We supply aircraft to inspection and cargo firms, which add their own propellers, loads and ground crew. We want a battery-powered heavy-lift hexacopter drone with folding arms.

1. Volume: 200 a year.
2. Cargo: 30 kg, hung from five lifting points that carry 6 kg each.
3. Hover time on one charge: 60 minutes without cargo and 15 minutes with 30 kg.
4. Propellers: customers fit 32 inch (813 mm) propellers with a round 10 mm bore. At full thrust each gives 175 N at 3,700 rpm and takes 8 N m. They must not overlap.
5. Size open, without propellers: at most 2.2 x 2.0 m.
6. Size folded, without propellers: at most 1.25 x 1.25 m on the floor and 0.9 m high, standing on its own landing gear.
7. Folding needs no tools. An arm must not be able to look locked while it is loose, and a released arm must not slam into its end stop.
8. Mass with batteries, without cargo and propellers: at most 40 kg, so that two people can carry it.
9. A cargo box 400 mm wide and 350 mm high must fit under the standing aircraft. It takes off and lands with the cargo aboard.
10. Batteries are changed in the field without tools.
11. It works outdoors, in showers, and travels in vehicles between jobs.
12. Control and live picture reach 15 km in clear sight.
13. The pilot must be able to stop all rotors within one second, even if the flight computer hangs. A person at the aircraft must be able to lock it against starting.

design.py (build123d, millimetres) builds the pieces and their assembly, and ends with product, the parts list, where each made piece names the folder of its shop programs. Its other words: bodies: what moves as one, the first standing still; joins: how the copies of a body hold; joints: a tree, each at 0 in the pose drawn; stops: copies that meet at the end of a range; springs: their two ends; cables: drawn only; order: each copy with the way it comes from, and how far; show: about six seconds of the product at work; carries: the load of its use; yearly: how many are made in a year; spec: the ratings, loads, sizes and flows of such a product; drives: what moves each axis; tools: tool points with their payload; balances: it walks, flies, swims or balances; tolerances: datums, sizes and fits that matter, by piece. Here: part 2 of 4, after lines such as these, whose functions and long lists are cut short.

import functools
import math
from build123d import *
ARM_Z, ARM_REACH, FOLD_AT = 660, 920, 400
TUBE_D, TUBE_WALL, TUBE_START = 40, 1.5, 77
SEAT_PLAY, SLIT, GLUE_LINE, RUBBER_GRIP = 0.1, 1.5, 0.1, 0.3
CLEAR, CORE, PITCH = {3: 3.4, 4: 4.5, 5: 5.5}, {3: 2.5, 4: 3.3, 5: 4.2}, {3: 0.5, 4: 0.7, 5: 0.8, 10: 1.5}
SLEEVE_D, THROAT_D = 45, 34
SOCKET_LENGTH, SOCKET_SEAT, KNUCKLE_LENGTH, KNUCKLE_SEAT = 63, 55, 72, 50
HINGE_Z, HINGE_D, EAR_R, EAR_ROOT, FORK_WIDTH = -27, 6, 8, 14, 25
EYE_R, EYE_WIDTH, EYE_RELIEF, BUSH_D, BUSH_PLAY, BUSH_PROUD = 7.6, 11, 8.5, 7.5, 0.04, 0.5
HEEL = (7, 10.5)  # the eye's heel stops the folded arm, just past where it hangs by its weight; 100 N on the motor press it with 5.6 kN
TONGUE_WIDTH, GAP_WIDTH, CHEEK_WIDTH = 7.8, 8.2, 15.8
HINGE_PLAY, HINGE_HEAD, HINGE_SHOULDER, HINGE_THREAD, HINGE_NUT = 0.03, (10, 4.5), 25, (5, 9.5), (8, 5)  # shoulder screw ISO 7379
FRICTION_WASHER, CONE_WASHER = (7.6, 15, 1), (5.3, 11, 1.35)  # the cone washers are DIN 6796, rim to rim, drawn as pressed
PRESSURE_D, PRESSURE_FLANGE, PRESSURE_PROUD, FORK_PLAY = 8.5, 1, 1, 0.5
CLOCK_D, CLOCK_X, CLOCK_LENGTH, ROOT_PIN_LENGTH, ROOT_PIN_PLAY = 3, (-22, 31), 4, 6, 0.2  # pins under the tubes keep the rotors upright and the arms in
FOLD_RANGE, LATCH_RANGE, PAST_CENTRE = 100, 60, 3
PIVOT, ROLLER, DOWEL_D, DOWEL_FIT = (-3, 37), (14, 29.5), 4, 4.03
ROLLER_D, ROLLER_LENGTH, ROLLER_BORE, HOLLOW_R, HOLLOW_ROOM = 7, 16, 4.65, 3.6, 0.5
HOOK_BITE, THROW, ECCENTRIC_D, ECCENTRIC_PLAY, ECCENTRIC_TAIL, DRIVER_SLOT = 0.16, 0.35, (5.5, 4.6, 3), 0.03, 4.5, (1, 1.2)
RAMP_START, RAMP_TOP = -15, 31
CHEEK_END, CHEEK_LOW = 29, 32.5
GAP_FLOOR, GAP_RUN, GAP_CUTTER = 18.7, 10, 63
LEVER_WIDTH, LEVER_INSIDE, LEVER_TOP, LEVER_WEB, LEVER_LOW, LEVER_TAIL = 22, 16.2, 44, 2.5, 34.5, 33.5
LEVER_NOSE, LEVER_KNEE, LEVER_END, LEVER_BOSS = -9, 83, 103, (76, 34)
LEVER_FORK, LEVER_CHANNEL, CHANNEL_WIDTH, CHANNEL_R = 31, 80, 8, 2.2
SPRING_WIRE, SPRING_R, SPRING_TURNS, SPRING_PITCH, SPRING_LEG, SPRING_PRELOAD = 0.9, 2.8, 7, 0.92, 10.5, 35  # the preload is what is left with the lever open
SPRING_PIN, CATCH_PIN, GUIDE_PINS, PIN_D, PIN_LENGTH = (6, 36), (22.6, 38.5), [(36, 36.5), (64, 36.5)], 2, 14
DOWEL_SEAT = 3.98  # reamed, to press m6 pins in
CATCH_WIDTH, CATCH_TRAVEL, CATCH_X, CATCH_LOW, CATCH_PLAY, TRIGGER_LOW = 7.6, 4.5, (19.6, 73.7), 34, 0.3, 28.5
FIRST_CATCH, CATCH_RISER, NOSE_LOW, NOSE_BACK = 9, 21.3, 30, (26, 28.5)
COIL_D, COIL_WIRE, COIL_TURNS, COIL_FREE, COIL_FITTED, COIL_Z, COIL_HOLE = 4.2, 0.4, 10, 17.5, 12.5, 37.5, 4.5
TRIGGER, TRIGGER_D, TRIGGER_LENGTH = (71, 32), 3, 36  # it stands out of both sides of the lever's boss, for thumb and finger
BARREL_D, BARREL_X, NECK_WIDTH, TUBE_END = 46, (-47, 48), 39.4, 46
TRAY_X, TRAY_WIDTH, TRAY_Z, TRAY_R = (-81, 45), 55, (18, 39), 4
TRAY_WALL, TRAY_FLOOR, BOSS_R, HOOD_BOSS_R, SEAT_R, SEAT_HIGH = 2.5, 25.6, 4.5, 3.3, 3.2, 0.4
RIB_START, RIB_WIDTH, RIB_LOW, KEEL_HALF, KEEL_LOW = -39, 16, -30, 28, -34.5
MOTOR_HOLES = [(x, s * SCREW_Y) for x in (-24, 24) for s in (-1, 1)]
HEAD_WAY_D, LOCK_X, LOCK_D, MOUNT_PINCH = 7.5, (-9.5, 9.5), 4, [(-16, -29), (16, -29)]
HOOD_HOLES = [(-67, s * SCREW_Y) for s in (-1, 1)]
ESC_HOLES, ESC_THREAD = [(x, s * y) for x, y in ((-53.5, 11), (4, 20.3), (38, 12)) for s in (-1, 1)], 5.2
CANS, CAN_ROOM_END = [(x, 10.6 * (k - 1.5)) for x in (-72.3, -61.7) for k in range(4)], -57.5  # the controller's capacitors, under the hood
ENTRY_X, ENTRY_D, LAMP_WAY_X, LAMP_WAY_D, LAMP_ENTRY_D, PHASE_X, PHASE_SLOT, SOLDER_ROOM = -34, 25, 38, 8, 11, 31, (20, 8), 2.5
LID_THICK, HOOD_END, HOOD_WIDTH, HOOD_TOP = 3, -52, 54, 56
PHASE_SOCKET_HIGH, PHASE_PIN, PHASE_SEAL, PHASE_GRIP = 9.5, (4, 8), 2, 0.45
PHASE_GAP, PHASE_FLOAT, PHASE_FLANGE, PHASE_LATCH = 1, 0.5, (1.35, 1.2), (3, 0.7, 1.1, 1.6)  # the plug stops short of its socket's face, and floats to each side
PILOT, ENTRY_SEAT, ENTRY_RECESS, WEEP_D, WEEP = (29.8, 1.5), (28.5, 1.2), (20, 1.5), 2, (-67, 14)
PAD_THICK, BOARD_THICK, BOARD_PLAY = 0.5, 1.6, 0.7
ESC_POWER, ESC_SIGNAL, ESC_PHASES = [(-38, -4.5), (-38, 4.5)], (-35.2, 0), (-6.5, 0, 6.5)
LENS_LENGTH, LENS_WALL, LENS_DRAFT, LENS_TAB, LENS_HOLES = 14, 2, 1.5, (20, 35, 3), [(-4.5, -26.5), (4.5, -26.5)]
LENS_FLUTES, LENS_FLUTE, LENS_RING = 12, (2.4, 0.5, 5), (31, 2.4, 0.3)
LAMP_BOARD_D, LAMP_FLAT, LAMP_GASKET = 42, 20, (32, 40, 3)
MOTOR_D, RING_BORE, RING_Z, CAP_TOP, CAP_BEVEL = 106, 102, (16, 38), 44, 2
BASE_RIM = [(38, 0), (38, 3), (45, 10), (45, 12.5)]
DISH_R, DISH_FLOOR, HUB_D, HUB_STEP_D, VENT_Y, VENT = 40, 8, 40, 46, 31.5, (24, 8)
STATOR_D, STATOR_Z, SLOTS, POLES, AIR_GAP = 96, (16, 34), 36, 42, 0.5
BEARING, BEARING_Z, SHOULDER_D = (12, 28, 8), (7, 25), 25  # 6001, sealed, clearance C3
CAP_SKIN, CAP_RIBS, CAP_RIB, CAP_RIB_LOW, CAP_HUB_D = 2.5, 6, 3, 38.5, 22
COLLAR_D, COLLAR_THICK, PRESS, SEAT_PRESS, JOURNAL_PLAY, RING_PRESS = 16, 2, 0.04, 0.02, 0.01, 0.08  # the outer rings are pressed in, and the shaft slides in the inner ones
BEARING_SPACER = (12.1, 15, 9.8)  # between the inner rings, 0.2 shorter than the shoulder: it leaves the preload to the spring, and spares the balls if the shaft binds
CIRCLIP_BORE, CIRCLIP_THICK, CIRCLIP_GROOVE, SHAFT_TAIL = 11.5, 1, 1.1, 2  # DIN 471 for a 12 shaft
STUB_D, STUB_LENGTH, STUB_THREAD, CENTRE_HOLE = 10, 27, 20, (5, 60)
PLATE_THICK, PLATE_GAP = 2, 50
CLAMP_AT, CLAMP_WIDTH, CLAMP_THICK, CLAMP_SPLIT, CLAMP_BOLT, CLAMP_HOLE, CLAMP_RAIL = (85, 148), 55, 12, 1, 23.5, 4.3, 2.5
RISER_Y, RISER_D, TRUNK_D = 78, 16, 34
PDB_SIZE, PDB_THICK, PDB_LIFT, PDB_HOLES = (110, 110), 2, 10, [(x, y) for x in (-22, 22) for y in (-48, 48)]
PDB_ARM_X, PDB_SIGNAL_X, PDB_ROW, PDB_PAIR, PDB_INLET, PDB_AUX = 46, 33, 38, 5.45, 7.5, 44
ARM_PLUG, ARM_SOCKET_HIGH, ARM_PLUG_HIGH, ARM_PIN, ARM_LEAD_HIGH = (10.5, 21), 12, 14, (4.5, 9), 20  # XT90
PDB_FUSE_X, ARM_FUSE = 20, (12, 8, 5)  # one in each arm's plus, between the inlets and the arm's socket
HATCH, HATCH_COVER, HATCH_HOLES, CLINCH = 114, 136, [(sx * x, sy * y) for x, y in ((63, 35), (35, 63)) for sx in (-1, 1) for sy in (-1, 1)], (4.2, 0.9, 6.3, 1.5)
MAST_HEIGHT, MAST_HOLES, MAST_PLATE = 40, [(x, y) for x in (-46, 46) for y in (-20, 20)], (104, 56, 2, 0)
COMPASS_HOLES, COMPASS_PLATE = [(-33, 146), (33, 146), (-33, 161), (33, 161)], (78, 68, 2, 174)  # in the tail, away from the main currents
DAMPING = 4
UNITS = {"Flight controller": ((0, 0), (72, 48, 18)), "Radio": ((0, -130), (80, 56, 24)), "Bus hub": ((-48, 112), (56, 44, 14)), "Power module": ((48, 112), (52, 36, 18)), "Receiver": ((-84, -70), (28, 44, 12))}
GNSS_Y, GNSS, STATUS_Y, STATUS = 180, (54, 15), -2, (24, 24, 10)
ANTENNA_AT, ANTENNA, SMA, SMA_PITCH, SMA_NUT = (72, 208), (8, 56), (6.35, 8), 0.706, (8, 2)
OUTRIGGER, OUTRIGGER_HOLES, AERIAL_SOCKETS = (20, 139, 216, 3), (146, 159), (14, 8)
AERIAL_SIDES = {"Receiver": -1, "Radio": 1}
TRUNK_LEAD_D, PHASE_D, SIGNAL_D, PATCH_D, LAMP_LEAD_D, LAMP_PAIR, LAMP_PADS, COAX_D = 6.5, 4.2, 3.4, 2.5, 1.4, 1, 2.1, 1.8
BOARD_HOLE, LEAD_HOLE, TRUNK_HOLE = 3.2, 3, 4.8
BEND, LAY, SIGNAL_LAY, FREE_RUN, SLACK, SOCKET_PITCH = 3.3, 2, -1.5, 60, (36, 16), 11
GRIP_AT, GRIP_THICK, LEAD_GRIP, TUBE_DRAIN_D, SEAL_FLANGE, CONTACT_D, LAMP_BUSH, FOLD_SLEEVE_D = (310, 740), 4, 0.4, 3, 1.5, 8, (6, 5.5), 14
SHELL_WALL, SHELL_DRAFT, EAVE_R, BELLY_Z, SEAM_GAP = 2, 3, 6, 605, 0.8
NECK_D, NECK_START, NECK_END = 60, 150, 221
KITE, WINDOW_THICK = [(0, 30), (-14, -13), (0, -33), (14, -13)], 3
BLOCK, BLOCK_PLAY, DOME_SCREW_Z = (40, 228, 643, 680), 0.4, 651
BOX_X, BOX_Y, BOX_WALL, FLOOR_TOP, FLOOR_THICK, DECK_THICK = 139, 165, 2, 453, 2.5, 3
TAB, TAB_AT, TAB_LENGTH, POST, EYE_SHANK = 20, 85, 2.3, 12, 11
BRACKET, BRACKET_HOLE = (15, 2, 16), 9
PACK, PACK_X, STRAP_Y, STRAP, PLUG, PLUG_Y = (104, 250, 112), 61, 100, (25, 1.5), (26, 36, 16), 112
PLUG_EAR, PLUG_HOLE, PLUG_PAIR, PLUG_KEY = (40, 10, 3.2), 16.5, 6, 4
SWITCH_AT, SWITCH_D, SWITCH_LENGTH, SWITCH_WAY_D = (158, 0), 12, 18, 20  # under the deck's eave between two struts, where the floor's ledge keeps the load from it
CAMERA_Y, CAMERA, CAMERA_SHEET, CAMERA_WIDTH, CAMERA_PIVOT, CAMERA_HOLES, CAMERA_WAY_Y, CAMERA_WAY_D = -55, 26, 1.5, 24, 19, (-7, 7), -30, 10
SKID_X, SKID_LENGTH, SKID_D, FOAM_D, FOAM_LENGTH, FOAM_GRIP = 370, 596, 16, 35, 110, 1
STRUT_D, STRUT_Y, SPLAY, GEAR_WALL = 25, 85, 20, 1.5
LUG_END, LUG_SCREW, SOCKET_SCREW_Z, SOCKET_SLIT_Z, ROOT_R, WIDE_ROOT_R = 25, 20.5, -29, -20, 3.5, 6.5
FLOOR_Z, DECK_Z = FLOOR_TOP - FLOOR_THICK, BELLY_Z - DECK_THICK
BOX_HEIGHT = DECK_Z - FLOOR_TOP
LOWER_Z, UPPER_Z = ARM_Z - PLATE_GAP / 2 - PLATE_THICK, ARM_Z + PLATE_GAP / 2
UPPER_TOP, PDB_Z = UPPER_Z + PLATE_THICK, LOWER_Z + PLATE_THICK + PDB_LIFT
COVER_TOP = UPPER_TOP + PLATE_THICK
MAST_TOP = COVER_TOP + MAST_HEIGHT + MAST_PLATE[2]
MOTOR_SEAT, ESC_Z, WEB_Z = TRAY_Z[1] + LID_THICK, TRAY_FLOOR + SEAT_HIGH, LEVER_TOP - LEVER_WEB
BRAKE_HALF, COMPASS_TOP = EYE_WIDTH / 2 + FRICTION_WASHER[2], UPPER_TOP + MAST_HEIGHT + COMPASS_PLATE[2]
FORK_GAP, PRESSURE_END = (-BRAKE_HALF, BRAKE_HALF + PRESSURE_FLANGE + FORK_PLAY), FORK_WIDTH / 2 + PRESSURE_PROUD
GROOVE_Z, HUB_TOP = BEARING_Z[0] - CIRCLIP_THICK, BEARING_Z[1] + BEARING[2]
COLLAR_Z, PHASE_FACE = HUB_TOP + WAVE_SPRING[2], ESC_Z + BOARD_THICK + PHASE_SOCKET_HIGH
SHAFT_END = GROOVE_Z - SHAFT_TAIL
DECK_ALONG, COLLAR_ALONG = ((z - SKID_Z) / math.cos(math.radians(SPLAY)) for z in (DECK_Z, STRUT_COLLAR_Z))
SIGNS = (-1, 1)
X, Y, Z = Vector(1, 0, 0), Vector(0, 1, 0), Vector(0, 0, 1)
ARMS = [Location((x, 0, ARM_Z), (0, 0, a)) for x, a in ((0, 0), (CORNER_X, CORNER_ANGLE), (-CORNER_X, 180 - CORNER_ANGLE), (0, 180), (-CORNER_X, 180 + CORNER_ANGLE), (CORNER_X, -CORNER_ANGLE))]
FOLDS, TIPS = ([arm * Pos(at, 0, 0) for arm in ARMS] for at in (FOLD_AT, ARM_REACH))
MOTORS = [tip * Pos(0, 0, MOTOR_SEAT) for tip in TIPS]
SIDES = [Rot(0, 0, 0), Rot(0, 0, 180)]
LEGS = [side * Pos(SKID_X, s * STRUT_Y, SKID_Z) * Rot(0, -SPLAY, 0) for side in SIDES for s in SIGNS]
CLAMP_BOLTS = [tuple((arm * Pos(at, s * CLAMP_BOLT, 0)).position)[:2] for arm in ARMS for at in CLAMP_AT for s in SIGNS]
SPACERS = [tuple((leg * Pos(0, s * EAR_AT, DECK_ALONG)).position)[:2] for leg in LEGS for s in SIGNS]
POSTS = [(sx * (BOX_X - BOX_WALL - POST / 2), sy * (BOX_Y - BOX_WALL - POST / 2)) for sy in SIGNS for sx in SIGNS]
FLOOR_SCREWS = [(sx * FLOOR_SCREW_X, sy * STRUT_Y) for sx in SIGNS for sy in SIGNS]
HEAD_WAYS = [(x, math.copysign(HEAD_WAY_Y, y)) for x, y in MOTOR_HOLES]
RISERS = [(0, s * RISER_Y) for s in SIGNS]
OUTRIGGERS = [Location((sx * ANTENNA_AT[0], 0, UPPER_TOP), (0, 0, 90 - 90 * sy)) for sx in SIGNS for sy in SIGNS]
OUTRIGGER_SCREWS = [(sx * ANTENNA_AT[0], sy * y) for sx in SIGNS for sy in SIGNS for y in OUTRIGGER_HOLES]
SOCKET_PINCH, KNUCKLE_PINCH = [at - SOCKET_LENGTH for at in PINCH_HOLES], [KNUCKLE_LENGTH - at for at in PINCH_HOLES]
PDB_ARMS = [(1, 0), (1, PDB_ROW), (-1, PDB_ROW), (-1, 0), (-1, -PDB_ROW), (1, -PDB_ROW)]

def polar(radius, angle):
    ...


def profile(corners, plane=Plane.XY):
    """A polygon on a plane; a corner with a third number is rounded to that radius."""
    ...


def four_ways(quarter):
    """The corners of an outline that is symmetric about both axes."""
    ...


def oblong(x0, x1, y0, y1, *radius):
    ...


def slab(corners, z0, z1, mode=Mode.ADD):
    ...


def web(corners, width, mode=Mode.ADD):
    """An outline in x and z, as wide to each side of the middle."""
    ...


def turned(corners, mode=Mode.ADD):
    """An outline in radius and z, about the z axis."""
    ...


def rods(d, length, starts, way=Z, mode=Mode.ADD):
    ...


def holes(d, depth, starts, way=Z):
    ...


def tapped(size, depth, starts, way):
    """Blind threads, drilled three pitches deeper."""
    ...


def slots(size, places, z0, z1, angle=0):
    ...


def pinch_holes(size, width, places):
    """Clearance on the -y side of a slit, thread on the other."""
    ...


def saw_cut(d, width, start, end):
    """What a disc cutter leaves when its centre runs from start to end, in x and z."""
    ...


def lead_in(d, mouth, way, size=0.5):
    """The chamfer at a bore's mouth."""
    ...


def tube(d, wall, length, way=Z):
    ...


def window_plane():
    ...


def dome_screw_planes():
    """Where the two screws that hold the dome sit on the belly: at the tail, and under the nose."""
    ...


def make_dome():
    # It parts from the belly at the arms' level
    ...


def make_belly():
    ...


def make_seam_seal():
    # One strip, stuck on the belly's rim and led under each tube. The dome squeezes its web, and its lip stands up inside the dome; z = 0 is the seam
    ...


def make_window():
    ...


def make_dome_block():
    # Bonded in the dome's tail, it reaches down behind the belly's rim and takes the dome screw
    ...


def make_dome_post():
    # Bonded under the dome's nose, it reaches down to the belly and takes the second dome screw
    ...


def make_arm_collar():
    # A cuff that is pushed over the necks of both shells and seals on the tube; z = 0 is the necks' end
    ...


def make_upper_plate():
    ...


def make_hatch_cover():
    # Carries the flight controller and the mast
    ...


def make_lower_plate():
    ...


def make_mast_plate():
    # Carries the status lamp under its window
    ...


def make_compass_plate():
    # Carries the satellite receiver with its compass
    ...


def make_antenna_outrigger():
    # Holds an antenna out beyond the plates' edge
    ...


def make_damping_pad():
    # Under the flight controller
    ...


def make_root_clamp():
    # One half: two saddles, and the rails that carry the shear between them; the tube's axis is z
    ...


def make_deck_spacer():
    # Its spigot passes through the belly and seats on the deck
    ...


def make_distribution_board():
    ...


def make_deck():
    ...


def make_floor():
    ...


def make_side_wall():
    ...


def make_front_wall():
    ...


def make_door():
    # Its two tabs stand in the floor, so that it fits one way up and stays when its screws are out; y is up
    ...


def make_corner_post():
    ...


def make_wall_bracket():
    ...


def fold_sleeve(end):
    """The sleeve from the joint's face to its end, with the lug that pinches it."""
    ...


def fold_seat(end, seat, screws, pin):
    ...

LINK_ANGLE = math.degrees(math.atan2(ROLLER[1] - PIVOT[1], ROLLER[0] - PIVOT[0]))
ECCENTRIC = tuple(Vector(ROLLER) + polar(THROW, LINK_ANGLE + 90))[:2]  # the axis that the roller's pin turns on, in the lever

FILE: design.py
def make_fold_knuckle():
    rest = WEB_Z - PIVOT[1]
    brow = Vector(PIVOT) + Vector(-rest * math.tan(math.radians(LATCH_RANGE / 2)), rest)
    chin = brow + polar(5, 180 + LATCH_RANGE)  # the open lever stops on this slope
    with BuildPart() as part:
        fold_sleeve(KNUCKLE_LENGTH)
        web([(0, 18), (CHEEK_END, 18), (CHEEK_END, CHEEK_LOW, 4), (CHEEK_END - 5, WEB_Z, 2), (brow.X, brow.Y, 5.5), (chin.X, chin.Y), (chin.X + 1.5, CHEEK_LOW, 2), (0, CHEEK_LOW)], CHEEK_WIDTH)
        with BuildSketch(Plane.XZ):
            swing = Vector(ROLLER) - Vector(PIVOT)
            with BuildLine(mode=Mode.PRIVATE) as path:
                CenterArc(PIVOT, swing.length, LINK_ANGLE, LATCH_RANGE)
            SlotArc(path.wire(), ROLLER_D + 4 * THROW)
        extrude(amount=CHEEK_WIDTH / 2, both=True, mode=Mode.SUBTRACT)  # the roller's way
        saw_cut(GAP_CUTTER, GAP_WIDTH, (-GAP_CUTTER, GAP_FLOOR + GAP_CUTTER / 2), (GAP_RUN, GAP_FLOOR + GAP_CUTTER / 2))  # the tongue's way
        holes(2 * EYE_RELIEF, SLEEVE_D, [(0, -SLEEVE_D / 2, HINGE_Z)], Y)
        web([(0, HINGE_Z + EYE_R), (0, HINGE_Z - EYE_R), (HEEL[0], HINGE_Z - EAR_R), (HEEL[1], HINGE_Z - EAR_R, 1), (HEEL[1], -18), (0, -18)], EYE_WIDTH)
        rods(2 * EYE_R, EYE_WIDTH, [(0, -EYE_WIDTH / 2, HINGE_Z)], Y)
        fold_seat(KNUCKLE_LENGTH, KNUCKLE_SEAT, KNUCKLE_PINCH, CLOCK_X[1])
        holes(BUSH_D, EYE_WIDTH, [(0, -EYE_WIDTH / 2, HINGE_Z)], Y)
        for d, (x, z) in ((DOWEL_FIT, PIVOT), (PIN_D, SPRING_PIN), (PIN_D, CATCH_PIN)):
            holes(d, CHEEK_WIDTH, [(x, -CHEEK_WIDTH / 2, z)], Y)
    return part.part


def make_latch_lever():
    toe = LEVER_KNEE + 10
    with BuildPart() as part:
        with BuildSketch(Plane.XZ) as side:
            add(profile([(LEVER_NOSE, LEVER_TOP, 0.5), (LEVER_NOSE, RAMP_TOP + 0.5, 5), (ROLLER[0] - 6, RAMP_TOP + 0.5, 3.5), (ROLLER[0] - 4, ROLLER[1] - 5, 3), (ROLLER[0] + 4, ROLLER[1] - 5, 3),
                         (ROLLER[0] + 8, LEVER_LOW, 4), (LEVER_BOSS[0] - 9.5, LEVER_LOW, 3.2), (LEVER_BOSS[0] - 7.5, LEVER_BOSS[1] - 6, 4), (LEVER_BOSS[0] + 5, LEVER_BOSS[1] - 6, 4),
                         (LEVER_BOSS[0] + 7, LEVER_TAIL + 6, 3.2), (toe - 1, LEVER_TAIL, 5), (LEVER_END, LEVER_TAIL, 1), (LEVER_END, LEVER_TAIL + LEVER_WEB, 1), (toe, LEVER_TAIL + LEVER_WEB, 4), (LEVER_KNEE, LEVER_TOP, 8)]))
        extrude(amount=LEVER_WIDTH / 2, both=True)
        for end, width in ((LEVER_FORK, LEVER_INSIDE), (LEVER_CHANNEL, CHANNEL_WIDTH)):  # room for the cheeks, and the catch's channel
            slab(oblong(LEVER_NOSE - 5, end, -width / 2, width / 2, CHANNEL_R), 0, WEB_Z, Mode.SUBTRACT)
        for d, places in ((DOWEL_SEAT, [PIVOT]), (ECCENTRIC_D[2] + ECCENTRIC_PLAY, [ECCENTRIC]), (PIN_D, GUIDE_PINS)):
            holes(d, LEVER_WIDTH, [(x, -LEVER_WIDTH / 2, z) for x, z in places], Y)
        holes(ECCENTRIC_D[0], LEVER_WIDTH, [(ECCENTRIC[0], 0, ECCENTRIC[1])], -Y)
        with BuildSketch(Plane.XZ), Locations((TRIGGER[0] + CATCH_TRAVEL / 2, TRIGGER[1])):
            SlotCenterToCenter(CATCH_TRAVEL, TRIGGER_D + 0.5)
        extrude(amount=LEVER_WIDTH / 2, both=True, mode=Mode.SUBTRACT)
    return part.part


def make_latch_catch():
    # A bolt in the lever. Its nose snaps under the knuckle's catch pin step by step, thumb and finger draw it back by the trigger pin, and the guide pins end its travel
    (tip, end), ((front, guide_z), (rear, _)), r = CATCH_X, GUIDE_PINS, PIN_D / 2
    nose, top, under, heel, step = CATCH_PIN[1] - r - CATCH_PLAY, WEB_Z - 0.2, guide_z + r + 0.1, front - r - CATCH_TRAVEL, CATCH_PIN[0] + 2 * r
    lower = PIVOT[1] + (Vector(CATCH_PIN) - Vector(PIVOT)).rotate(Axis.Z, -FIRST_CATCH).Y - r
    with BuildPart() as part:
        web([(CATCH_RISER, nose), (CATCH_RISER, lower, 1.05), (tip, lower), (tip, lower - 0.4), (tip + lower - 0.4 - NOSE_LOW, NOSE_LOW), (NOSE_BACK[0], NOSE_LOW, 1), (NOSE_BACK[1], CATCH_LOW, 1.05),
             (heel, CATCH_LOW, 0.5), (heel, under, 1.05), (rear + r, under, 1.05), (rear + r, TRIGGER_LOW, 1),
             (end, TRIGGER_LOW, 1), (end, top, 0.5), (step, top, 0.5), (step, nose, 1.05)], CATCH_WIDTH)
        holes(COIL_HOLE, COIL_FITTED, [(LEVER_CHANNEL, 0, COIL_Z)], -X)
        holes(TRIGGER_D, CATCH_WIDTH, [(TRIGGER[0], -CATCH_WIDTH / 2, TRIGGER[1])], Y)
    return part.part


def make_catch_spring():
    # A compression spring
    # It is drawn as the sleeve that its turns fill
    with BuildPart() as part:
        tube(COIL_D, COIL_WIRE, COIL_FITTED)
    return part.part


def make_roller_pin():
    # A driver turns it by its slot to set the latch, and its nut locks it to the lever's far wall; z = 0 is the lever's near side
    (head, middle, tail), (slot, depth), wall = ECCENTRIC_D, DRIVER_SLOT, (LEVER_WIDTH - LEVER_INSIDE) / 2
    r, end = (head - ECCENTRIC_PLAY) / 2, LEVER_WIDTH + ECCENTRIC_TAIL
    with BuildPart() as part:
        turned([(0, 0), (r, 0), (r, wall - 0.1), (0, wall - 0.1)])
        rods(middle, LEVER_INSIDE + 0.1, [(THROW, 0, wall - 0.1)])
        turned([(0, LEVER_WIDTH - wall), (tail / 2, LEVER_WIDTH - wall), (tail / 2, end - 0.4), (tail / 2 - 0.4, end), (0, end)])
        slab(oblong(-head, head, -slot / 2, slot / 2), 0, depth, Mode.SUBTRACT)
    return part.part


def make_hinge_bush():
    # Bonded, so that it puts no stress on the eye, and the glue keeps rain from between the two metals; its ends centre the friction washers
    bore, r, length = HINGE_D / 2, (BUSH_D - BUSH_PLAY) / 2, EYE_WIDTH + 2 * BUSH_PROUD
    with BuildPart() as part:
        turned([(bore, 0), (r, 0), (r, length - 0.3), (r - 0.3, length), (bore, length)])
    return part.part


def make_pressure_bush():
    # It slides in the fork's ear, and the square end of its flange lies at the fork's back wall and keeps it from turning
    r, rim, length = (PRESSURE_D - HINGE_PLAY) / 2, FRICTION_WASHER[1] / 2, PRESSURE_END - BRAKE_HALF
    with BuildPart() as part:
        turned([(0, 0), (rim, 0), (rim, PRESSURE_FLANGE), (r, PRESSURE_FLANGE), (r, length - 0.3), (r - 0.3, length), (0, length)])
        slab([(0, -rim), (EAR_R - 0.1, -rim, 1), (EAR_R - 0.1, rim, 1), (0, rim)], 0, PRESSURE_FLANGE)
        holes(HINGE_D, length, [(0, 0, 0)])
    return part.part


def make_latch_roller():
    with BuildPart() as part:
        tube(ROLLER_D, (ROLLER_D - ROLLER_BORE) / 2, ROLLER_LENGTH)
    return part.part


# Both of the spring's legs point outward: the first lifts the lever's web, the second lies on the spring pin
TO_PIN = Vector(SPRING_PIN) - Vector(PIVOT)
SPRING_ANGLES = (math.degrees(math.asin((WEB_Z - PIVOT[1] - SPRING_WIRE / 2) / math.hypot(SPRING_LEG, SPRING_R)) - math.atan2(SPRING_R, SPRING_LEG)),
                 math.degrees(math.atan2(TO_PIN.Y, TO_PIN.X) + math.asin((SPRING_R + (SPRING_WIRE + PIN_D) / 2) / TO_PIN.length)))
SPRING_WRAP = 360 * SPRING_TURNS + 180 + SPRING_ANGLES[1] - SPRING_ANGLES[0]
SPRING_LENGTH = SPRING_WRAP / 360 * SPRING_PITCH
SPRING_TIPS = [tuple(polar(SPRING_R, angle - s * 90) + polar(SPRING_LEG, angle) + Z * (s * SPRING_LENGTH / 2)) for s, angle in zip(SIGNS, SPRING_ANGLES)]


def make_latch_spring():
    # A torsion spring that throws an uncaught lever open, and holds it there while the arm is folded
    # Its close-wound turns are drawn as one sleeve
    half = SPRING_WIRE / 2
    with BuildPart() as part:
        turned(oblong(SPRING_R - half - 0.01, SPRING_R + half + 0.01, -SPRING_LENGTH / 2 - half - 0.01, SPRING_LENGTH / 2 + half + 0.01, 0.3))
        for tip, angle in zip(SPRING_TIPS, SPRING_ANGLES):
            rods(SPRING_WIRE, SPRING_LEG, [tip], -polar(1, angle))
    return part.part


# ---------------------------------------------------------------- motor mount

def pocket(x0, x1, half, margin, *lugs):
    """A milled room, less lugs that run out to its wall: each is its round end, its radius and its way."""
    with BuildSketch() as sketch:
        add(profile(oblong(x0, x1, -half, half)))
        for (x, y), radius, way in lugs:
            SlotCenterPoint(Vector(x, y) + way * 10, (x, y), 2 * radius, mode=Mode.SUBTRACT)
        offset(amount=-ROOT_R, kind=Kind.ARC)
        offset(amount=ROOT_R - margin, kind=Kind.ARC)
    return sketch.sketch


MOTOR_BOSSES, HOOD_BOSSES, SIDE_SEATS = ([((x, y), radius, Y * math.copysign(1, y)) for x, y in places] for places, radius in ((MOTOR_HOLES, BOSS_R), (HOOD_HOLES, HOOD_BOSS_R), (ESC_HOLES[2:4], SEAT_R)))
END_SEATS = [(at, SEAT_R, X) for at in ESC_HOLES[4:]]


def tray_room(margin, *seats, start=TRAY_X[0] + TRAY_WALL):
    """The inside of the tray, round the bosses of its screws."""
    return pocket(start, TRAY_X[1] - TRAY_WALL, TRAY_WIDTH / 2 - TRAY_WALL, margin, *MOTOR_BOSSES, *HOOD_BOSSES, *seats)


def make_motor_mount():
    (x0, x1), (low, top), seat = BARREL_X, TRAY_Z, TUBE_D + SEAT_PLAY
    with BuildPart() as part:
        rods(BARREL_D, x1 - x0, [(x0, 0, 0)], X)
        web(oblong(x0, TRAY_X[1], 0, low), NECK_WIDTH)
        slab(oblong(*TRAY_X, -TRAY_WIDTH / 2, TRAY_WIDTH / 2, TRAY_R), low, top)
        web([(RIB_START, -18), (RIB_START, RIB_LOW, 2), (-KEEL_HALF - 3, RIB_LOW, 4), (-KEEL_HALF, KEEL_LOW, 2), (KEEL_HALF, KEEL_LOW, 2), (KEEL_HALF + 3, RIB_LOW, 4), (x1, RIB_LOW), (x1, -18)], RIB_WIDTH)
        holes(seat, x1 - TRAY_X[0], [(x1, 0, 0)], -X)
        lead_in(seat, (x1, 0, 0), -X)
        web(oblong(x0, x1, KEEL_LOW, 0), SLIT, Mode.SUBTRACT)
        pinch_holes(4, RIB_WIDTH, MOUNT_PINCH)
        holes(HEAD_WAY_D, low - KEEL_LOW, [(x, y, KEEL_LOW) for x, y in HEAD_WAYS])  # these ways for the motor screws open the barrel's sides
        holes(LOCK_D, BARREL_D, [(x, -BARREL_D / 2, 0) for x in LOCK_X], Y)
        extrude(Pos(0, 0, ESC_Z) * tray_room(0), top - ESC_Z, dir=Z, mode=Mode.SUBTRACT)
        extrude(Pos(0, 0, TRAY_FLOOR) * tray_room(0, *SIDE_SEATS, *END_SEATS), SEAT_HIGH, dir=Z, mode=Mode.SUBTRACT)  # the controller is screwed to six hard seats, and squeezes its pad between them
        rods(2 * SEAT_R, SEAT_HIGH, [(x, y, TRAY_FLOOR) for x, y in ESC_HOLES[:2]])
        slab(oblong(TRAY_X[0] + TRAY_WALL, CAN_ROOM_END, -20, 20, ROOT_R), TRAY_FLOOR - SOLDER_ROOM, TRAY_FLOOR, Mode.SUBTRACT)  # under the capacitors' joints
        holes(CLEAR[4], top - low, [(x, y, low) for x, y in MOTOR_HOLES])
        holes(CLEAR[3], top - low, [(x, y, low) for x, y in HOOD_HOLES])
        tapped(3, ESC_THREAD, [(x, y, ESC_Z) for x, y in ESC_HOLES], -Z)
        holes(ENTRY_D, TRAY_FLOOR, [(ENTRY_X, 0, 0)])
        holes(*ENTRY_SEAT, [(ENTRY_X, 0, TRAY_FLOOR)], -Z)
        holes(WEEP_D, TRAY_FLOOR - low, [(*WEEP, low)])  # the tray breathes and drains downward
        holes(LAMP_WAY_D, TRAY_FLOOR, [(LAMP_WAY_X, 0, 0)])
        slots(PHASE_SLOT, [(PHASE_X, 0)], TRAY_FLOOR - SOLDER_ROOM, TRAY_FLOOR, 90)  # under the phase socket's joints
        tapped(3, 7, [(x1, y, z) for y, z in LENS_HOLES], -X)
    return part.part


def make_mount_lid():
    # It is bedded on the tray with flange sealant, as the lamp's lens is on the barrel
    top = HOOD_TOP - TRAY_Z[1]
    with BuildPart() as part:
        slab(oblong(*TRAY_X, -TRAY_WIDTH / 2, TRAY_WIDTH / 2, TRAY_R), 0, LID_THICK)
        slab(oblong(TRAY_X[0], HOOD_END, -HOOD_WIDTH / 2, HOOD_WIDTH / 2, TRAY_R), LID_THICK, top)
        extrude(pocket(TRAY_X[0] + TRAY_WALL, HOOD_END - TRAY_WALL, HOOD_WIDTH / 2 - TRAY_WALL, 0, *HOOD_BOSSES), top - TRAY_WALL, dir=Z, mode=Mode.SUBTRACT)  # room for the capacitors
        rods(*PILOT, [(0, 0, LID_THICK)])  # it centres the motor's base
        holes(CLEAR[4], LID_THICK, MOTOR_HOLES)
        tapped(3, 10, HOOD_HOLES, Z)
        slots([size + 2 * PHASE_SEAL for size in PHASE_SLOT], [(PHASE_X, 0)], 0, LID_THICK, 90)
    return part.part


def make_phase_grommet():
    # Seals the motor's plug through the lid; z = 0 is the lid's underside
    with BuildPart() as part:
        for grown, height in ((PHASE_SEAL + RUBBER_GRIP / 2, LID_THICK - PHASE_FLANGE[1] - 0.2), (PHASE_SEAL + SEAL_FLANGE, -SEAL_FLANGE)):
            with BuildSketch():
                SlotOverall(*(size + 2 * grown for size in PHASE_SLOT), rotation=90)
            extrude(amount=height)
        slots([size - 2 * PHASE_GRIP for size in PHASE_SLOT], [(0, 0)], -SEAL_FLANGE, LID_THICK, 90)
    return part.part


def make_entry_grommet():
    # Shuts the tray's entry, and grips each lead right under its solder joint; the thermal pad holds its flange down, and z = 0 is the flange's seat
    (seat, flange), (recess, deep), r, low = ENTRY_SEAT, ENTRY_RECESS, ENTRY_D / 2 + RUBBER_GRIP, ENTRY_SEAT[1] - LAMP_BUSH[1]
    with BuildPart() as part:
        turned([(0, low), (r - 0.8, low), (r, low + 0.8), (r, 0), (seat / 2 - 0.25, 0), (seat / 2 - 0.25, flange), (recess / 2, flange), (recess / 2, flange - deep, 0.5), (0, flange - deep)])
        for d, places in ((PHASE_D, ESC_POWER), (SIGNAL_D, [ESC_SIGNAL])):
            holes(d - LEAD_GRIP, LAMP_BUSH[1], [(x - ENTRY_X, y, low) for x, y in places])
    return part.part


def make_lamp_gasket():
    # Closed-cell sponge on the lamp board's back. The tube's end squeezes it by a third, which shuts the tube against the barrel's slit
    bore, outside, thick = LAMP_GASKET
    with BuildPart() as part:
        tube(outside, (outside - bore) / 2, thick)
    return part.part


def make_thermal_pad():
    # Glass-reinforced gap pad, squeezed by a fifth
    with BuildPart() as part:
        extrude(tray_room(BOARD_PLAY, *SIDE_SEATS, *END_SEATS, start=ESC_HOLES[0][0] + SEAT_R), PAD_THICK, dir=Z)
        holes(ENTRY_D, PAD_THICK, [(ENTRY_X, 0)])
        slots(PHASE_SLOT, [(PHASE_X, 0)], 0, PAD_THICK, 90)
        slab(oblong(PHASE_X, TRAY_X[1], -LAMP_WAY_D / 2, LAMP_WAY_D / 2), 0, PAD_THICK, Mode.SUBTRACT)
    return part.part


def make_speed_controller():
    with BuildPart() as part:
        extrude(tray_room(BOARD_PLAY), BOARD_THICK, dir=Z)
        holes(BOARD_HOLE, BOARD_THICK, ESC_HOLES)
        holes(LEAD_HOLE, BOARD_THICK, [*ESC_POWER, *((PHASE_X, y) for y in ESC_PHASES)])
    return part.part


def make_lamp_board():
    with BuildPart() as part:
        rods(LAMP_BOARD_D, BOARD_THICK, [(0, 0, 0)])
        split(bisect_by=Plane.XZ.offset(LAMP_FLAT), keep=Keep.BOTTOM)  # the flat keys it in the lens
    return part.part


def make_lamp_lens():
    # z runs outward from the barrel's end, and y up
    r, lean, seat = BARREL_D / 2, math.tan(math.radians(LENS_DRAFT)), BOARD_THICK + 0.1
    width, reach, thick = LENS_TAB
    inside = LAMP_FLAT + 0.1
    with BuildPart() as part:
        turned([(0, 0), (r, 0), (r - LENS_LENGTH * lean, LENS_LENGTH, 3), (0, LENS_LENGTH)])
        slab([(width / 2, 0), (-width / 2, 0), (-width / 2, -reach, 6), (width / 2, -reach, 6)], 0, thick)
        fillet(part.edges().filter_by(GeomType.CIRCLE).filter_by(lambda edge: abs(edge.center().Z - thick) < 0.01 and edge.radius > inside), 0.8)
        turned([(0, 0), (inside + seat * lean, 0), (inside - LENS_LENGTH * lean, LENS_LENGTH - LENS_WALL, 1.2), (0, LENS_LENGTH - LENS_WALL)], Mode.SUBTRACT)
        with BuildSketch():  # the board's seat
            Circle(LAMP_BOARD_D / 2 + 0.2)
            split(bisect_by=Plane.XZ.offset(LAMP_FLAT + 0.2), keep=Keep.BOTTOM)
        extrude(amount=seat, taper=LENS_DRAFT, mode=Mode.SUBTRACT)
        holes(CLEAR[3], thick, LENS_HOLES)
        ring, cove, sunk = LENS_RING
        with Locations((0, 0, LENS_LENGTH + cove / 2 - sunk)):
            Torus(ring / 2, cove / 2, mode=Mode.SUBTRACT)
        flute, deep, foot = LENS_FLUTE
        with BuildPart(mode=Mode.PRIVATE) as cutter:
            turned([(0, 0), (flute / 2, 0, flute / 2 - 0.1), (flute / 2, LENS_LENGTH), (0, LENS_LENGTH)])
        with PolarLocations(r - foot * lean - deep + flute / 2, LENS_FLUTES), Locations(Pos(0, 0, foot - flute / 2) * Rot(0, -LENS_DRAFT, 0)):
            add(cutter.part, mode=Mode.SUBTRACT)
    return part.part


# ---------------------------------------------------------------- motor

def make_motor_base():
    seat, (lower, upper), wide = (BEARING[1] - SEAT_PRESS) / 2, BEARING_Z, BEARING[2]
    hub, rim = (HUB_D - GLUE_LINE) / 2, BASE_RIM[-1][1]
    with BuildPart() as part:
        turned([(seat + 1, 0.5), (seat + 1.5, 0), *BASE_RIM, (HUB_STEP_D / 2, rim), (HUB_STEP_D / 2, STATOR_Z[0]), (hub, STATOR_Z[0]), (hub, HUB_TOP - 0.5), (hub - 0.5, HUB_TOP), (seat + 0.5, HUB_TOP), (seat, HUB_TOP - 0.5),
                (seat, upper), (SHOULDER_D / 2, upper), (SHOULDER_D / 2, lower + wide), (seat, lower + wide), (seat, lower), (seat + 1, lower - 1)])
        turned(oblong(HUB_STEP_D / 2, DISH_R, DISH_FLOOR, rim), Mode.SUBTRACT)
        slots(VENT, [(0, s * VENT_Y) for s in SIGNS], 0, DISH_FLOOR)  # air and drain
        slots(PHASE_SLOT, [(s * PHASE_X, 0) for s in SIGNS], 0, DISH_FLOOR, 90)
        holes(4, DISH_FLOOR, MOTOR_HOLES)
    return part.part


def make_bell_cap():
    r, spigot, low, hub = MOTOR_D / 2, (RING_BORE + RING_PRESS) / 2, STATOR_Z[1], COLLAR_Z + COLLAR_THICK
    inside, bore = STATOR_D / 2 + AIR_GAP, BEARING[0] / 2
    with BuildPart() as part:
        turned([(bore + 0.4, hub), (CAP_HUB_D / 2, hub), (CAP_HUB_D / 2, CAP_RIB_LOW), (inside, CAP_RIB_LOW), (inside, low), (spigot - 0.4, low), (spigot, low + 0.4), (spigot, RING_Z[1]), (r, RING_Z[1]),
                (r, CAP_TOP - CAP_BEVEL), (r - CAP_BEVEL, CAP_TOP), (bore, CAP_TOP), (bore, hub + 0.4)])
        with BuildSketch(Plane.XY.offset(CAP_RIB_LOW)) as pockets:  # the ribs between them are the motor's fan
            Circle(inside)
            Circle(CAP_HUB_D / 2 + 6, mode=Mode.SUBTRACT)
            with PolarLocations(r / 2, CAP_RIBS):
                Rectangle(r, CAP_RIB, mode=Mode.SUBTRACT)
            fillet(pockets.vertices(), 4.5)
        extrude(amount=CAP_TOP - CAP_SKIN - CAP_RIB_LOW, mode=Mode.SUBTRACT)
    return part.part


def make_rotor_ring():
    # Shrunk on the cap's spigot with retaining compound; it is still tight at -30 C
    with BuildPart() as part:
        turned(oblong(RING_BORE / 2, MOTOR_D / 2, *RING_Z))
    return part.part


def make_bearing_spacer():
    bore, outside, length = BEARING_SPACER
    with BuildPart() as part:
        tube(outside, (outside - bore) / 2, length)
    return part.part

def make_rotor_shaft():
    r, seat, hub, stub, top = (BEARING[0] - JOURNAL_PLAY) / 2, (BEARING[0] + PRESS) / 2, COLLAR_Z + COLLAR_THICK, STUB_D / 2, CAP_TOP + STUB_LENGTH
    centre = CENTRE_HOLE[0] / 2
    with BuildPart() as part:
        turned([(0, SHAFT_END), (r - 0.4, SHAFT_END), (r, SHAFT_END + 0.4), (r, COLLAR_Z), (COLLAR_D / 2, COLLAR_Z), (COLLAR_D / 2, hub), (seat, hub), (seat, CAP_TOP - 0.7), (seat - 0.5, CAP_TOP - 0.2),
                (stub, CAP_TOP - 0.2), (stub, top - 1), (stub - 1, top), (centre, top), (0, top - centre / math.tan(math.radians(CENTRE_HOLE[1] / 2)))])
        turned(oblong(CIRCLIP_BORE / 2, r + 1, GROOVE_Z, GROOVE_Z + CIRCLIP_GROOVE), Mode.SUBTRACT)  # the circlip carries the lift
    return part.part


def make_left_rotor_shaft():
    # The same, with a left-hand thread
    return make_rotor_shaft()


# ---------------------------------------------------------------- bought pieces

def make_stator():
    (low, high), r = STATOR_Z, STATOR_D / 2
    with BuildPart() as part:
        with BuildSketch(Plane.XY.offset(low)):
            Circle(r)
            Circle(HUB_D / 2, mode=Mode.SUBTRACT)
            with PolarLocations(r - 7, SLOTS, start_angle=180 / SLOTS):
                Rectangle(15, 1.2, mode=Mode.SUBTRACT)
            with PolarLocations(26.5, 6):
                SlotOverall(14, 6, rotation=90, mode=Mode.SUBTRACT)
        extrude(amount=high - low)
        with Locations((0, 0, (low + high) / 2)), PolarLocations(r - 8, SLOTS):
            Box(12, 4.4, high - low + 5)
    return part.part


def make_magnet_ring():
    inside = STATOR_D / 2 + AIR_GAP
    with BuildPart() as part:
        with BuildSketch(Plane.XY.offset(STATOR_Z[0])):
            Circle((RING_BORE - GLUE_LINE) / 2)
            Circle(inside, mode=Mode.SUBTRACT)
            with PolarLocations(inside, POLES):
                Rectangle(3.6, 1.2, mode=Mode.SUBTRACT)
        extrude(amount=STATOR_Z[1] - STATOR_Z[0])
    return part.part


def make_ring(bore, outside, length):
    with BuildPart() as part:
        tube(outside, (outside - bore) / 2, length)
    return part.part


def key_socket(across, depth, top):
    with BuildSketch(Plane.XY.offset(top)) as sketch:
        RegularPolygon(across / 2, 6, major_radius=False)
    extrude(sketch.sketch, -depth, mode=Mode.SUBTRACT)


def shank(d, length):
    return [(0, -length), (0.38 * d, -length), (d / 2, 0.12 * d - length), (d / 2, 0)]


def make_cap_screw(d, length):
    r, key = {3: (2.75, 2.5), 4: (3.5, 3)}[d]
    with BuildPart() as part:
        turned([*shank(d, length), (r, 0), (r, 0.9 * d), (r - 0.1 * d, d), (0, d)])
        key_socket(key, 0.55 * d, d)
    return part.part


def make_button_screw(d, length):
    r, key = {3: (2.85, 2), 4: (3.8, 2.5)}[d]
    with BuildPart() as part:
        turned([*shank(d, length), (r, 0), (r, 0.1 * d), (0.75 * r, 0.42 * d), (0.42 * r, 0.55 * d), (0, 0.55 * d)])
        key_socket(key, 0.33 * d, 0.55 * d)
    return part.part


def make_set_screw(d, length):
    with BuildPart() as part:
        turned([*shank(d, length), (0, 0)])
        key_socket(d / 2, d / 2, 0)
    return part.part


def make_knurled_screw():
    with BuildPart() as part:
        turned([*shank(4, 10), (8, 0), (8, 3.5, 0.5), (0, 3.5)])
    return part.part


def hexagon(across, height):
    with BuildSketch() as sketch:
        RegularPolygon(across / 2, 6, major_radius=False)
    extrude(sketch.sketch, height)


def make_lock_nut(d):
    across, body, height = {3: (5.5, 2.4, 4), 4: (7, 3.2, 5), 5: (8, 4.7, 6.2)}[d]
    with BuildPart() as part:
        hexagon(across, body)
        rods(0.94 * across, height, [(0, 0, 0)])
        holes(d, height, [(0, 0, 0)])
    return part.part


def make_plain_nut(d, across, height):
    with BuildPart() as part:
        hexagon(across, height)
        holes(d, height, [(0, 0, 0)])
    return part.part


def make_standoff(length):
    with BuildPart() as part:
        hexagon(5.5, length)
        holes(3, length, [(0, 0, 0)])
    return part.part


def make_clinch_nut():
    shank_d, shank_length, d, height = CLINCH
    with BuildPart() as part:
        turned([(1.5, -shank_length), (shank_d / 2, -shank_length), (shank_d / 2, 0), (d / 2, 0), (d / 2, height), (1.5, height)])
    return part.part


def make_insert():
    with BuildPart() as part:
        tube(5, 0.5, 6, -Z)
    return part.part


def make_dowel(d, length):
    with BuildPart() as part:
        turned([(0, 0), (0.4 * d, 0), (d / 2, 0.1 * d), (d / 2, length - 0.1 * d), (0.4 * d, length), (0, length)])
    return part.part


def make_hinge_pin():
    (head_d, head), (d, thread), r = HINGE_HEAD, HINGE_THREAD, (HINGE_D - HINGE_PLAY) / 2
    with BuildPart() as part:
        turned([*shank(d, HINGE_SHOULDER + thread)[:-1], (d / 2, -HINGE_SHOULDER), (r - 0.3, -HINGE_SHOULDER), (r, 0.3 - HINGE_SHOULDER), (r, 0), (head_d / 2, 0), (head_d / 2, head, 0.6), (0, head)])
        key_socket(3, 2.5, head)
    return part.part


def make_circlip():
    r, ears = CIRCLIP_BORE / 2, [(s * 2, CIRCLIP_BORE / 2 + 1.3) for s in SIGNS]
    with BuildPart() as part:
        rods(CIRCLIP_BORE + 3.2, CIRCLIP_THICK, [(0, -0.5, 0)])
        rods(3.3, CIRCLIP_THICK, ears)
        holes(CIRCLIP_BORE, CIRCLIP_THICK, [(0, 0, 0)])
        holes(1.7, CIRCLIP_THICK, ears)
        slab(oblong(-0.4, 0.4, 0, 2 * r), 0, CIRCLIP_THICK, Mode.SUBTRACT)
    return part.part


def make_cargo_eye():
    with BuildPart() as part:
        turned([*shank(5, EYE_SHANK), (6.5, 0), (6.5, 3), (0, 3)])
        with Locations((0, 0, 12)):
            Torus(8, 2.5, rotation=(90, 0, 0))
    return part.part


def make_skid_plug():
    r = SKID_D / 2 - GEAR_WALL + RUBBER_GRIP
    with BuildPart() as part:
        turned([(0, 2), (SKID_D / 2, 2, 0.5), (SKID_D / 2, 0), (r, 0), (r, -10), (r - 1, -12), (0, -12)])
    return part.part


def make_grommet(hole, panel=SHELL_WALL):
    r = hole / 2
    with BuildPart() as part:
        turned([(r - 2, -2), (r + 2.5, -2, 1), (r + 2.5, 0), (r, 0), (r, panel), (r + 1, panel), (r - 0.5, panel + 2.5), (r - 2, panel + 2.5)])
    return part.part


def make_case(size, radius=3):
    with BuildPart() as part:
        slab(four_ways([(size[0] / 2, size[1] / 2, radius)]), 0, size[2])
    return part.part


def make_avionics(name):
    """A boxed unit with its rows of sockets; the radio has a fan, and radio and receiver have two antenna sockets each."""
    width, length, height = UNITS[name][1]
    with BuildPart() as part:
        slab(four_ways([(width / 2, length / 2, 3)]), 0, height)
        chamfer(part.faces().sort_by(Axis.Z)[-1].edges(), 1)
        with Locations((0, 0, height / 2)), GridLocations(SOCKET_PITCH, length, int(width // 14), 2):
            Box(8, 2, 4.5, mode=Mode.SUBTRACT)
        if name == "Radio":
            holes(36, 7, [(0, 0, height)], -Z)
            rods(14, 6, [(0, 0, height - 7)])
            with Locations((0, 0, height - 4)), PolarLocations(11.5, 7):
                Box(10, 1, 6)
        if name in AERIAL_SIDES:
            side = AERIAL_SIDES[name]
            rods(SMA[0], AERIAL_SOCKETS[1], [(side * width / 2, s * AERIAL_SOCKETS[0], height * 2 / 3) for s in SIGNS], X * side)
    return part.part


def make_antenna():
    # z = 0 is its shoulder, and the lead leaves the end of its threaded bush
    (d, length), (bush, reach) = ANTENNA, SMA
    with BuildPart() as part:
        turned([(0, -length), (d / 2, -length, 3), (d / 2, -3), (d / 2 + 1, -3), (d / 2 + 1, 0), (bush / 2, 0), (bush / 2, reach), (0, reach)])
    return part.part


def make_battery_plug():
    # The socket with its ears, and the battery's plug in it, are drawn as one housing
    # Two cut corners on the minus side key it; the plus contact lies toward -x, and the contacts click in after their leads are laid
    half, top = PLUG[0] / 2, PLUG[2]
    with BuildPart() as part:
        web([(-half, 0), (-half, top), (half - PLUG_KEY, top), (half, top - PLUG_KEY), (half, PLUG_KEY), (half - PLUG_KEY, 0)], PLUG[1])
        slab(four_ways([(PLUG_EAR[0] / 2, PLUG_EAR[1] / 2, 3)]), top - PLUG_EAR[2], top)
        holes(CLEAR[3], top, [(s * PLUG_HOLE, 0) for s in SIGNS])
        holes(CONTACT_D, PLUG[1], [(s * PLUG_PAIR, -PLUG[1] / 2, top / 2) for s in SIGNS], Y)
    return part.part


def keyed_housing(height):
    """XT90: the cut corners are on the minus side."""
    x, y = (size / 2 for size in ARM_PLUG)
    slab([(x, y), (-x, y), (-x, 3 - y), (3 - x, -y), (x - 3, -y), (x, 3 - y)], 0, height)


def make_arm_socket():
    with BuildPart() as part:
        keyed_housing(ARM_SOCKET_HIGH)
        rods(ARM_PIN[0], PDB_THICK + 1.5, [(0, s * PDB_PAIR) for s in SIGNS], -Z)
        holes(*ARM_PIN, [(0, s * PDB_PAIR, ARM_SOCKET_HIGH) for s in SIGNS], -Z)
    return part.part


def make_arm_plug():
    with BuildPart() as part:
        keyed_housing(ARM_PLUG_HIGH)
        rods(ARM_PIN[0], ARM_PIN[1] - 0.5, [(0, s * PDB_PAIR) for s in SIGNS], -Z)
    return part.part


def phase_housing(height):
    with BuildSketch() as sketch:
        SlotOverall(*(size - GLUE_LINE for size in PHASE_SLOT), rotation=90)
    extrude(sketch.sketch, height)


def make_phase_socket():
    with BuildPart() as part:
        phase_housing(PHASE_SOCKET_HIGH)
        rods(LEAD_HOLE - 0.2, BOARD_THICK + 1, [(0, y) for y in ESC_PHASES], -Z)
        holes(*PHASE_PIN, [(0, y, PHASE_SOCKET_HIGH) for y in ESC_PHASES], -Z)
    return part.part


def make_phase_plug():
    # Its flange bears under the motor's base and four latches reach over it, with play all round, so that it finds the controller's socket as the motor is set down
    (rim, thick), (wide, arm, barb, nose), seat = PHASE_FLANGE, PHASE_LATCH, MOTOR_SEAT - PHASE_FACE - PHASE_GAP
    half, top = PHASE_SLOT[1] / 2 - PHASE_FLOAT, seat + DISH_FLOOR + 0.1
    with BuildPart() as part:
        phase_housing(seat)
        for grown, z0, z1 in ((rim, seat - thick, seat), (-PHASE_FLOAT, seat, top)):
            with BuildSketch(Plane.XY.offset(z0)):
                SlotOverall(*(size + 2 * grown for size in PHASE_SLOT), rotation=90)
            extrude(amount=z1 - z0)
        for s, y in ((s, way * ESC_PHASES[2] / 2) for s in SIGNS for way in SIGNS):
            slab(oblong(s * (half - arm - barb), s * half, y - wide / 2 - 0.3, y + wide / 2 + 0.3), seat + 0.5, top, Mode.SUBTRACT)
            hook = [(half - arm, seat), (half, seat), (half, top), (half + barb, top), (half, top + nose), (half - arm, top + nose)]
            extrude(profile([(s * x, z) for x, z in hook], Plane.XZ.offset(-y)), wide / 2, both=True)
        rods(PHASE_PIN[0], PHASE_PIN[1] - 0.5, [(0, y) for y in ESC_PHASES], -Z)
    return part.part


def make_gnss_receiver():
    with BuildPart() as part:
        turned([(0, 0), (GNSS[0] / 2, 0), (GNSS[0] / 2, GNSS[1], 5), (0, GNSS[1])])
    return part.part


def make_strap():
    half, thick, top = PACK_X + PACK[0] / 2, STRAP[1], FLOOR_THICK + PACK[2]
    with BuildPart() as part:
        web(oblong(-half - thick, half + thick, -thick, top + thick, thick), STRAP[0])
        web(oblong(-half, half, 0, top), STRAP[0], Mode.SUBTRACT)
    return part.part


def make_arming_switch():
    # Only its key turns it, and the key is drawn for the flight
    with BuildPart() as part:
        turned([(0, 2.5), (7.5, 2.5, 1), (7.5, 0), (SWITCH_D / 2, 0), (SWITCH_D / 2, -SWITCH_LENGTH), (0, -SWITCH_LENGTH)])
        slab(oblong(-0.8, 0.8, -3, 3), -6, 2.5, Mode.SUBTRACT)
    return part.part


def make_camera():
    with BuildPart() as part:
        Box(CAMERA, CAMERA, CAMERA)
        fillet(part.edges().filter_by(Axis.X), 3)
        rods(15, 10, [(0, -CAMERA / 2, 0)], -Y)
        for s in SIGNS:
            holes(3, 6, [(s * CAMERA / 2, 0, 0)], X * -s)
    return part.part


# ---------------------------------------------------------------- where the copies stand

def facing(point, way, x_dir=None):
    return Plane(origin=point, x_dir=x_dir, z_dir=way).location


def on_level(points, z, way=Z):
    return [facing((x, y, z), way) for x, y in points]


def each(places, *spots):
    return [place * spot for place in places for spot in spots]


def across_fold(point, y):
    return each(FOLDS, facing((point[0], y, point[1]), Y))


BOX_MIDDLE, HINGE = FLOOR_TOP + BOX_HEIGHT / 2, (0, HINGE_Z)
SOCKETS, COLLARS = each(LEGS, Pos(0, 0, DECK_ALONG)), each(LEGS, Pos(0, 0, COLLAR_ALONG))
SPRINGS = each(FOLDS, facing((PIVOT[0], 0, PIVOT[1]), -Y, X))
ROLLER_PINS = each(FOLDS, facing((ECCENTRIC[0], -LEVER_WIDTH / 2, ECCENTRIC[1]), Y, (ROLLER[0] - ECCENTRIC[0], 0, ROLLER[1] - ECCENTRIC[1])))
ARM_SOCKETS = [Location((side * PDB_ARM_X, row, PDB_Z + PDB_THICK), (0, 0, 90 - 90 * side)) for side, row in PDB_ARMS]
LENSES = each(TIPS, facing((BARREL_X[1], 0, 0), X, Y))
BEARINGS = each(MOTORS, *(Pos(0, 0, z) for z in BEARING_Z))
PLUGS = [Pos(s * PACK_X, PLUG_Y, DECK_Z - PLUG[2]) for s in SIGNS]  # both the same way round, so that either pack fits either side
CAMERA_PLACE = Pos(0, CAMERA_Y, FLOOR_Z) * Rot(0, 180, 0)
BRACKET_FEET = [(s * (BOX_X + BRACKET_HOLE), 0) for s in (1, -1)]
CAMERA_FEET = [(0, CAMERA_Y + y) for y in CAMERA_HOLES]
UNIT_PLACES = {name: Pos(*at, COVER_TOP + DAMPING if name == "Flight controller" else UPPER_TOP) for name, (at, size) in UNITS.items()}

if __name__ == "__main__":
    m3x6, m3x8, m3x10, m4x10, m4x12 = (make_button_screw(d, length) for d, length in ((3, 6), (3, 8), (3, 10), (4, 10), (4, 12)))
    pinch, m3x30, m4x16, m4x30, m4x60 = (make_cap_screw(d, length) for d, length in ((3, 12), (3, 30), (4, 16), (4, 30), (4, 60)))
    nut_3, nut_4, nut_5, dowel, pin = make_lock_nut(3), make_lock_nut(4), make_lock_nut(5), make_dowel(DOWEL_D, LEVER_WIDTH), make_dowel(PIN_D, PIN_LENGTH)
    bore, outside, wide = BEARING

    def copies(piece, places):
        return [place * piece for place in places]

    assembly = Compound(children=[
        Location() * make_dome(),  # Dome-1
        Location() * make_belly(),  # Belly-1
        Pos(0, 0, ARM_Z) * make_seam_seal(),  # Seam seal-1
        window_plane().offset(-WINDOW_THICK).location * make_window(),  # Status window-1
        Location() * make_dome_block(),  # Dome block-1
        Location() * make_dome_post(),  # Dome post-1
        *copies(make_insert(), [seat.offset(-SHELL_WALL - BLOCK_PLAY).location for seat in dome_screw_planes()]),  # Dome insert
        *copies(m4x10, [seat.location for seat in dome_screw_planes()]),  # Dome screw, nylon patch
        *copies(make_arm_collar(), each(ARMS, facing((NECK_END, 0, 0), X))),  # Arm collar
        *copies(make_grommet(TRUNK_D), [Pos(0, 0, z) for z in (BELLY_Z, LOWER_Z)]),  # Trunk grommet
        *copies(make_grommet(RISER_D), [Pos(x, y, z) for z in (BELLY_Z, LOWER_Z, UPPER_Z) for x, y in RISERS]),  # Riser grommet
        Pos(0, 0, LOWER_Z) * make_lower_plate(),  # Lower plate-1
        Pos(0, 0, UPPER_Z) * make_upper_plate(),  # Upper plate-1
        *copies(make_clinch_nut(), on_level(HATCH_HOLES, UPPER_Z, -Z)),  # Hatch nut
        Pos(0, 0, UPPER_TOP) * make_hatch_cover(),  # Hatch cover-1
        *copies(m3x6, on_level(HATCH_HOLES, COVER_TOP)),  # Hatch screw, thread lock
        *copies(make_root_clamp(), [arm * facing((sum(CLAMP_AT) / 2, 0, 0), X, Y * s) for s in SIGNS for arm in ARMS]),  # Root clamp
        *copies(make_dowel(CLOCK_D, ROOT_PIN_LENGTH), each(ARMS, facing((CLAMP_AT[1], 0, TUBE_WALL - TUBE_D / 2), -Z))),  # Root pin
        *copies(m4x60, on_level(CLAMP_BOLTS, UPPER_TOP)),  # Clamp bolt
        *copies(nut_4, on_level(CLAMP_BOLTS, LOWER_Z, -Z)),  # Clamp nut
        *copies(make_deck_spacer(), on_level(SPACERS, BELLY_Z)),  # Deck spacer
        *copies(m4x12, on_level(SPACERS, LOWER_Z + PLATE_THICK)),  # Spacer screw, thread lock
        Pos(0, 0, PDB_Z) * make_distribution_board(),  # Distribution board-1
        *copies(make_arm_socket(), ARM_SOCKETS),  # Arm socket
        *copies(make_case(ARM_FUSE, 1), [Pos(side * PDB_FUSE_X, row, PDB_Z + PDB_THICK) for side, row in PDB_ARMS]),  # Arm fuse
        *copies(make_arm_plug(), each(ARM_SOCKETS, Pos(0, 0, ARM_SOCKET_HIGH))),  # Arm plug
        *copies(make_standoff(PDB_LIFT), on_level(PDB_HOLES, PDB_Z - PDB_LIFT)),  # Board standoff
        *copies(make_standoff(MAST_HEIGHT), on_level(MAST_HOLES, COVER_TOP) + on_level(COMPASS_HOLES, UPPER_TOP)),  # Mast standoff
        *copies(m3x6, on_level(PDB_HOLES, LOWER_Z, -Z) + on_level(MAST_HOLES, UPPER_TOP, -Z) + on_level(COMPASS_HOLES, UPPER_Z, -Z)),  # Standoff screw, thread lock
        *copies(m3x6, on_level(PDB_HOLES, PDB_Z + PDB_THICK) + on_level(MAST_HOLES, MAST_TOP) + on_level(COMPASS_HOLES, COMPASS_TOP)),  # Board screw, thread lock
        Pos(0, 0, COVER_TOP + MAST_HEIGHT) * make_mast_plate(),  # Mast plate-1
        Pos(0, 0, UPPER_TOP + MAST_HEIGHT) * make_compass_plate(),  # Compass plate-1
        Pos(0, 0, COVER_TOP) * make_damping_pad(),  # Damping pad-1
        UNIT_PLACES["Flight controller"] * make_avionics("Flight controller"),  # Flight controller-1
        UNIT_PLACES["Radio"] * make_avionics("Radio"),  # Radio-1
        UNIT_PLACES["Bus hub"] * make_avionics("Bus hub"),  # Bus hub-1
        UNIT_PLACES["Power module"] * make_avionics("Power module"),  # Power module-1
        UNIT_PLACES["Receiver"] * make_avionics("Receiver"),  # Receiver-1
        *copies(make_clinch_nut(), on_level(OUTRIGGER_SCREWS, UPPER_Z, -Z)),  # Outrigger nut
        *copies(make_antenna_outrigger(), OUTRIGGERS),  # Antenna outrigger
        *copies(m3x8, on_level(OUTRIGGER_SCREWS, UPPER_TOP + OUTRIGGER[3])),  # Outrigger screw, thread lock
        *copies(make_antenna(), each(OUTRIGGERS, Pos(0, ANTENNA_AT[1], 0))),  # Antenna
        *copies(make_plain_nut(SMA[0], *SMA_NUT), each(OUTRIGGERS, Pos(0, ANTENNA_AT[1], OUTRIGGER[3]))),  # Antenna nut
        Pos(0, GNSS_Y, COMPASS_TOP) * make_gnss_receiver(),  # Satellite receiver-1
        Pos(0, STATUS_Y, MAST_TOP) * make_case(STATUS),  # Status lamp-1
        Pos(0, 0, DECK_Z) * make_deck(),  # Deck-1
        Pos(0, 0, FLOOR_Z) * make_floor(),  # Box floor-1
        *copies(make_side_wall(), each(SIDES, facing((BOX_X - BOX_WALL, 0, BOX_MIDDLE), X, Y))),  # Side wall
        facing((0, BOX_WALL - BOX_Y, BOX_MIDDLE), -Y, X) * make_front_wall(),  # Front wall-1
        facing((0, BOX_Y - BOX_WALL, BOX_MIDDLE), Y, -X) * make_door(),  # Battery door-1
        *copies(make_knurled_screw(), [facing((x, BOX_Y, BOX_MIDDLE), Y) for x, y in POSTS[2:]]),  # Door screw, nylon patch
        *copies(make_corner_post(), [Pos(x, y, BOX_MIDDLE) for x, y in POSTS]),  # Corner post
        *copies(m4x12, on_level(POSTS, BELLY_Z) + on_level(POSTS + FLOOR_SCREWS, FLOOR_Z, -Z)),  # Box screw, thread lock
        *copies(make_wall_bracket(), each(SIDES, facing((BOX_X, 0, FLOOR_TOP), -Y, X))),  # Wall bracket
        *copies(m3x10, each(SIDES, facing((BOX_X + BRACKET[1], 0, FLOOR_TOP + BRACKET_HOLE), X)) + on_level(BRACKET_FEET, FLOOR_Z, -Z) + on_level(CAMERA_FEET, FLOOR_Z - CAMERA_SHEET, -Z)),  # Bracket screw
        *copies(nut_3, each(SIDES, facing((BOX_X - BOX_WALL, 0, FLOOR_TOP + BRACKET_HOLE), -X)) + on_level(BRACKET_FEET, FLOOR_TOP + BRACKET[1]) + on_level(CAMERA_FEET, FLOOR_TOP)),  # Bracket nut
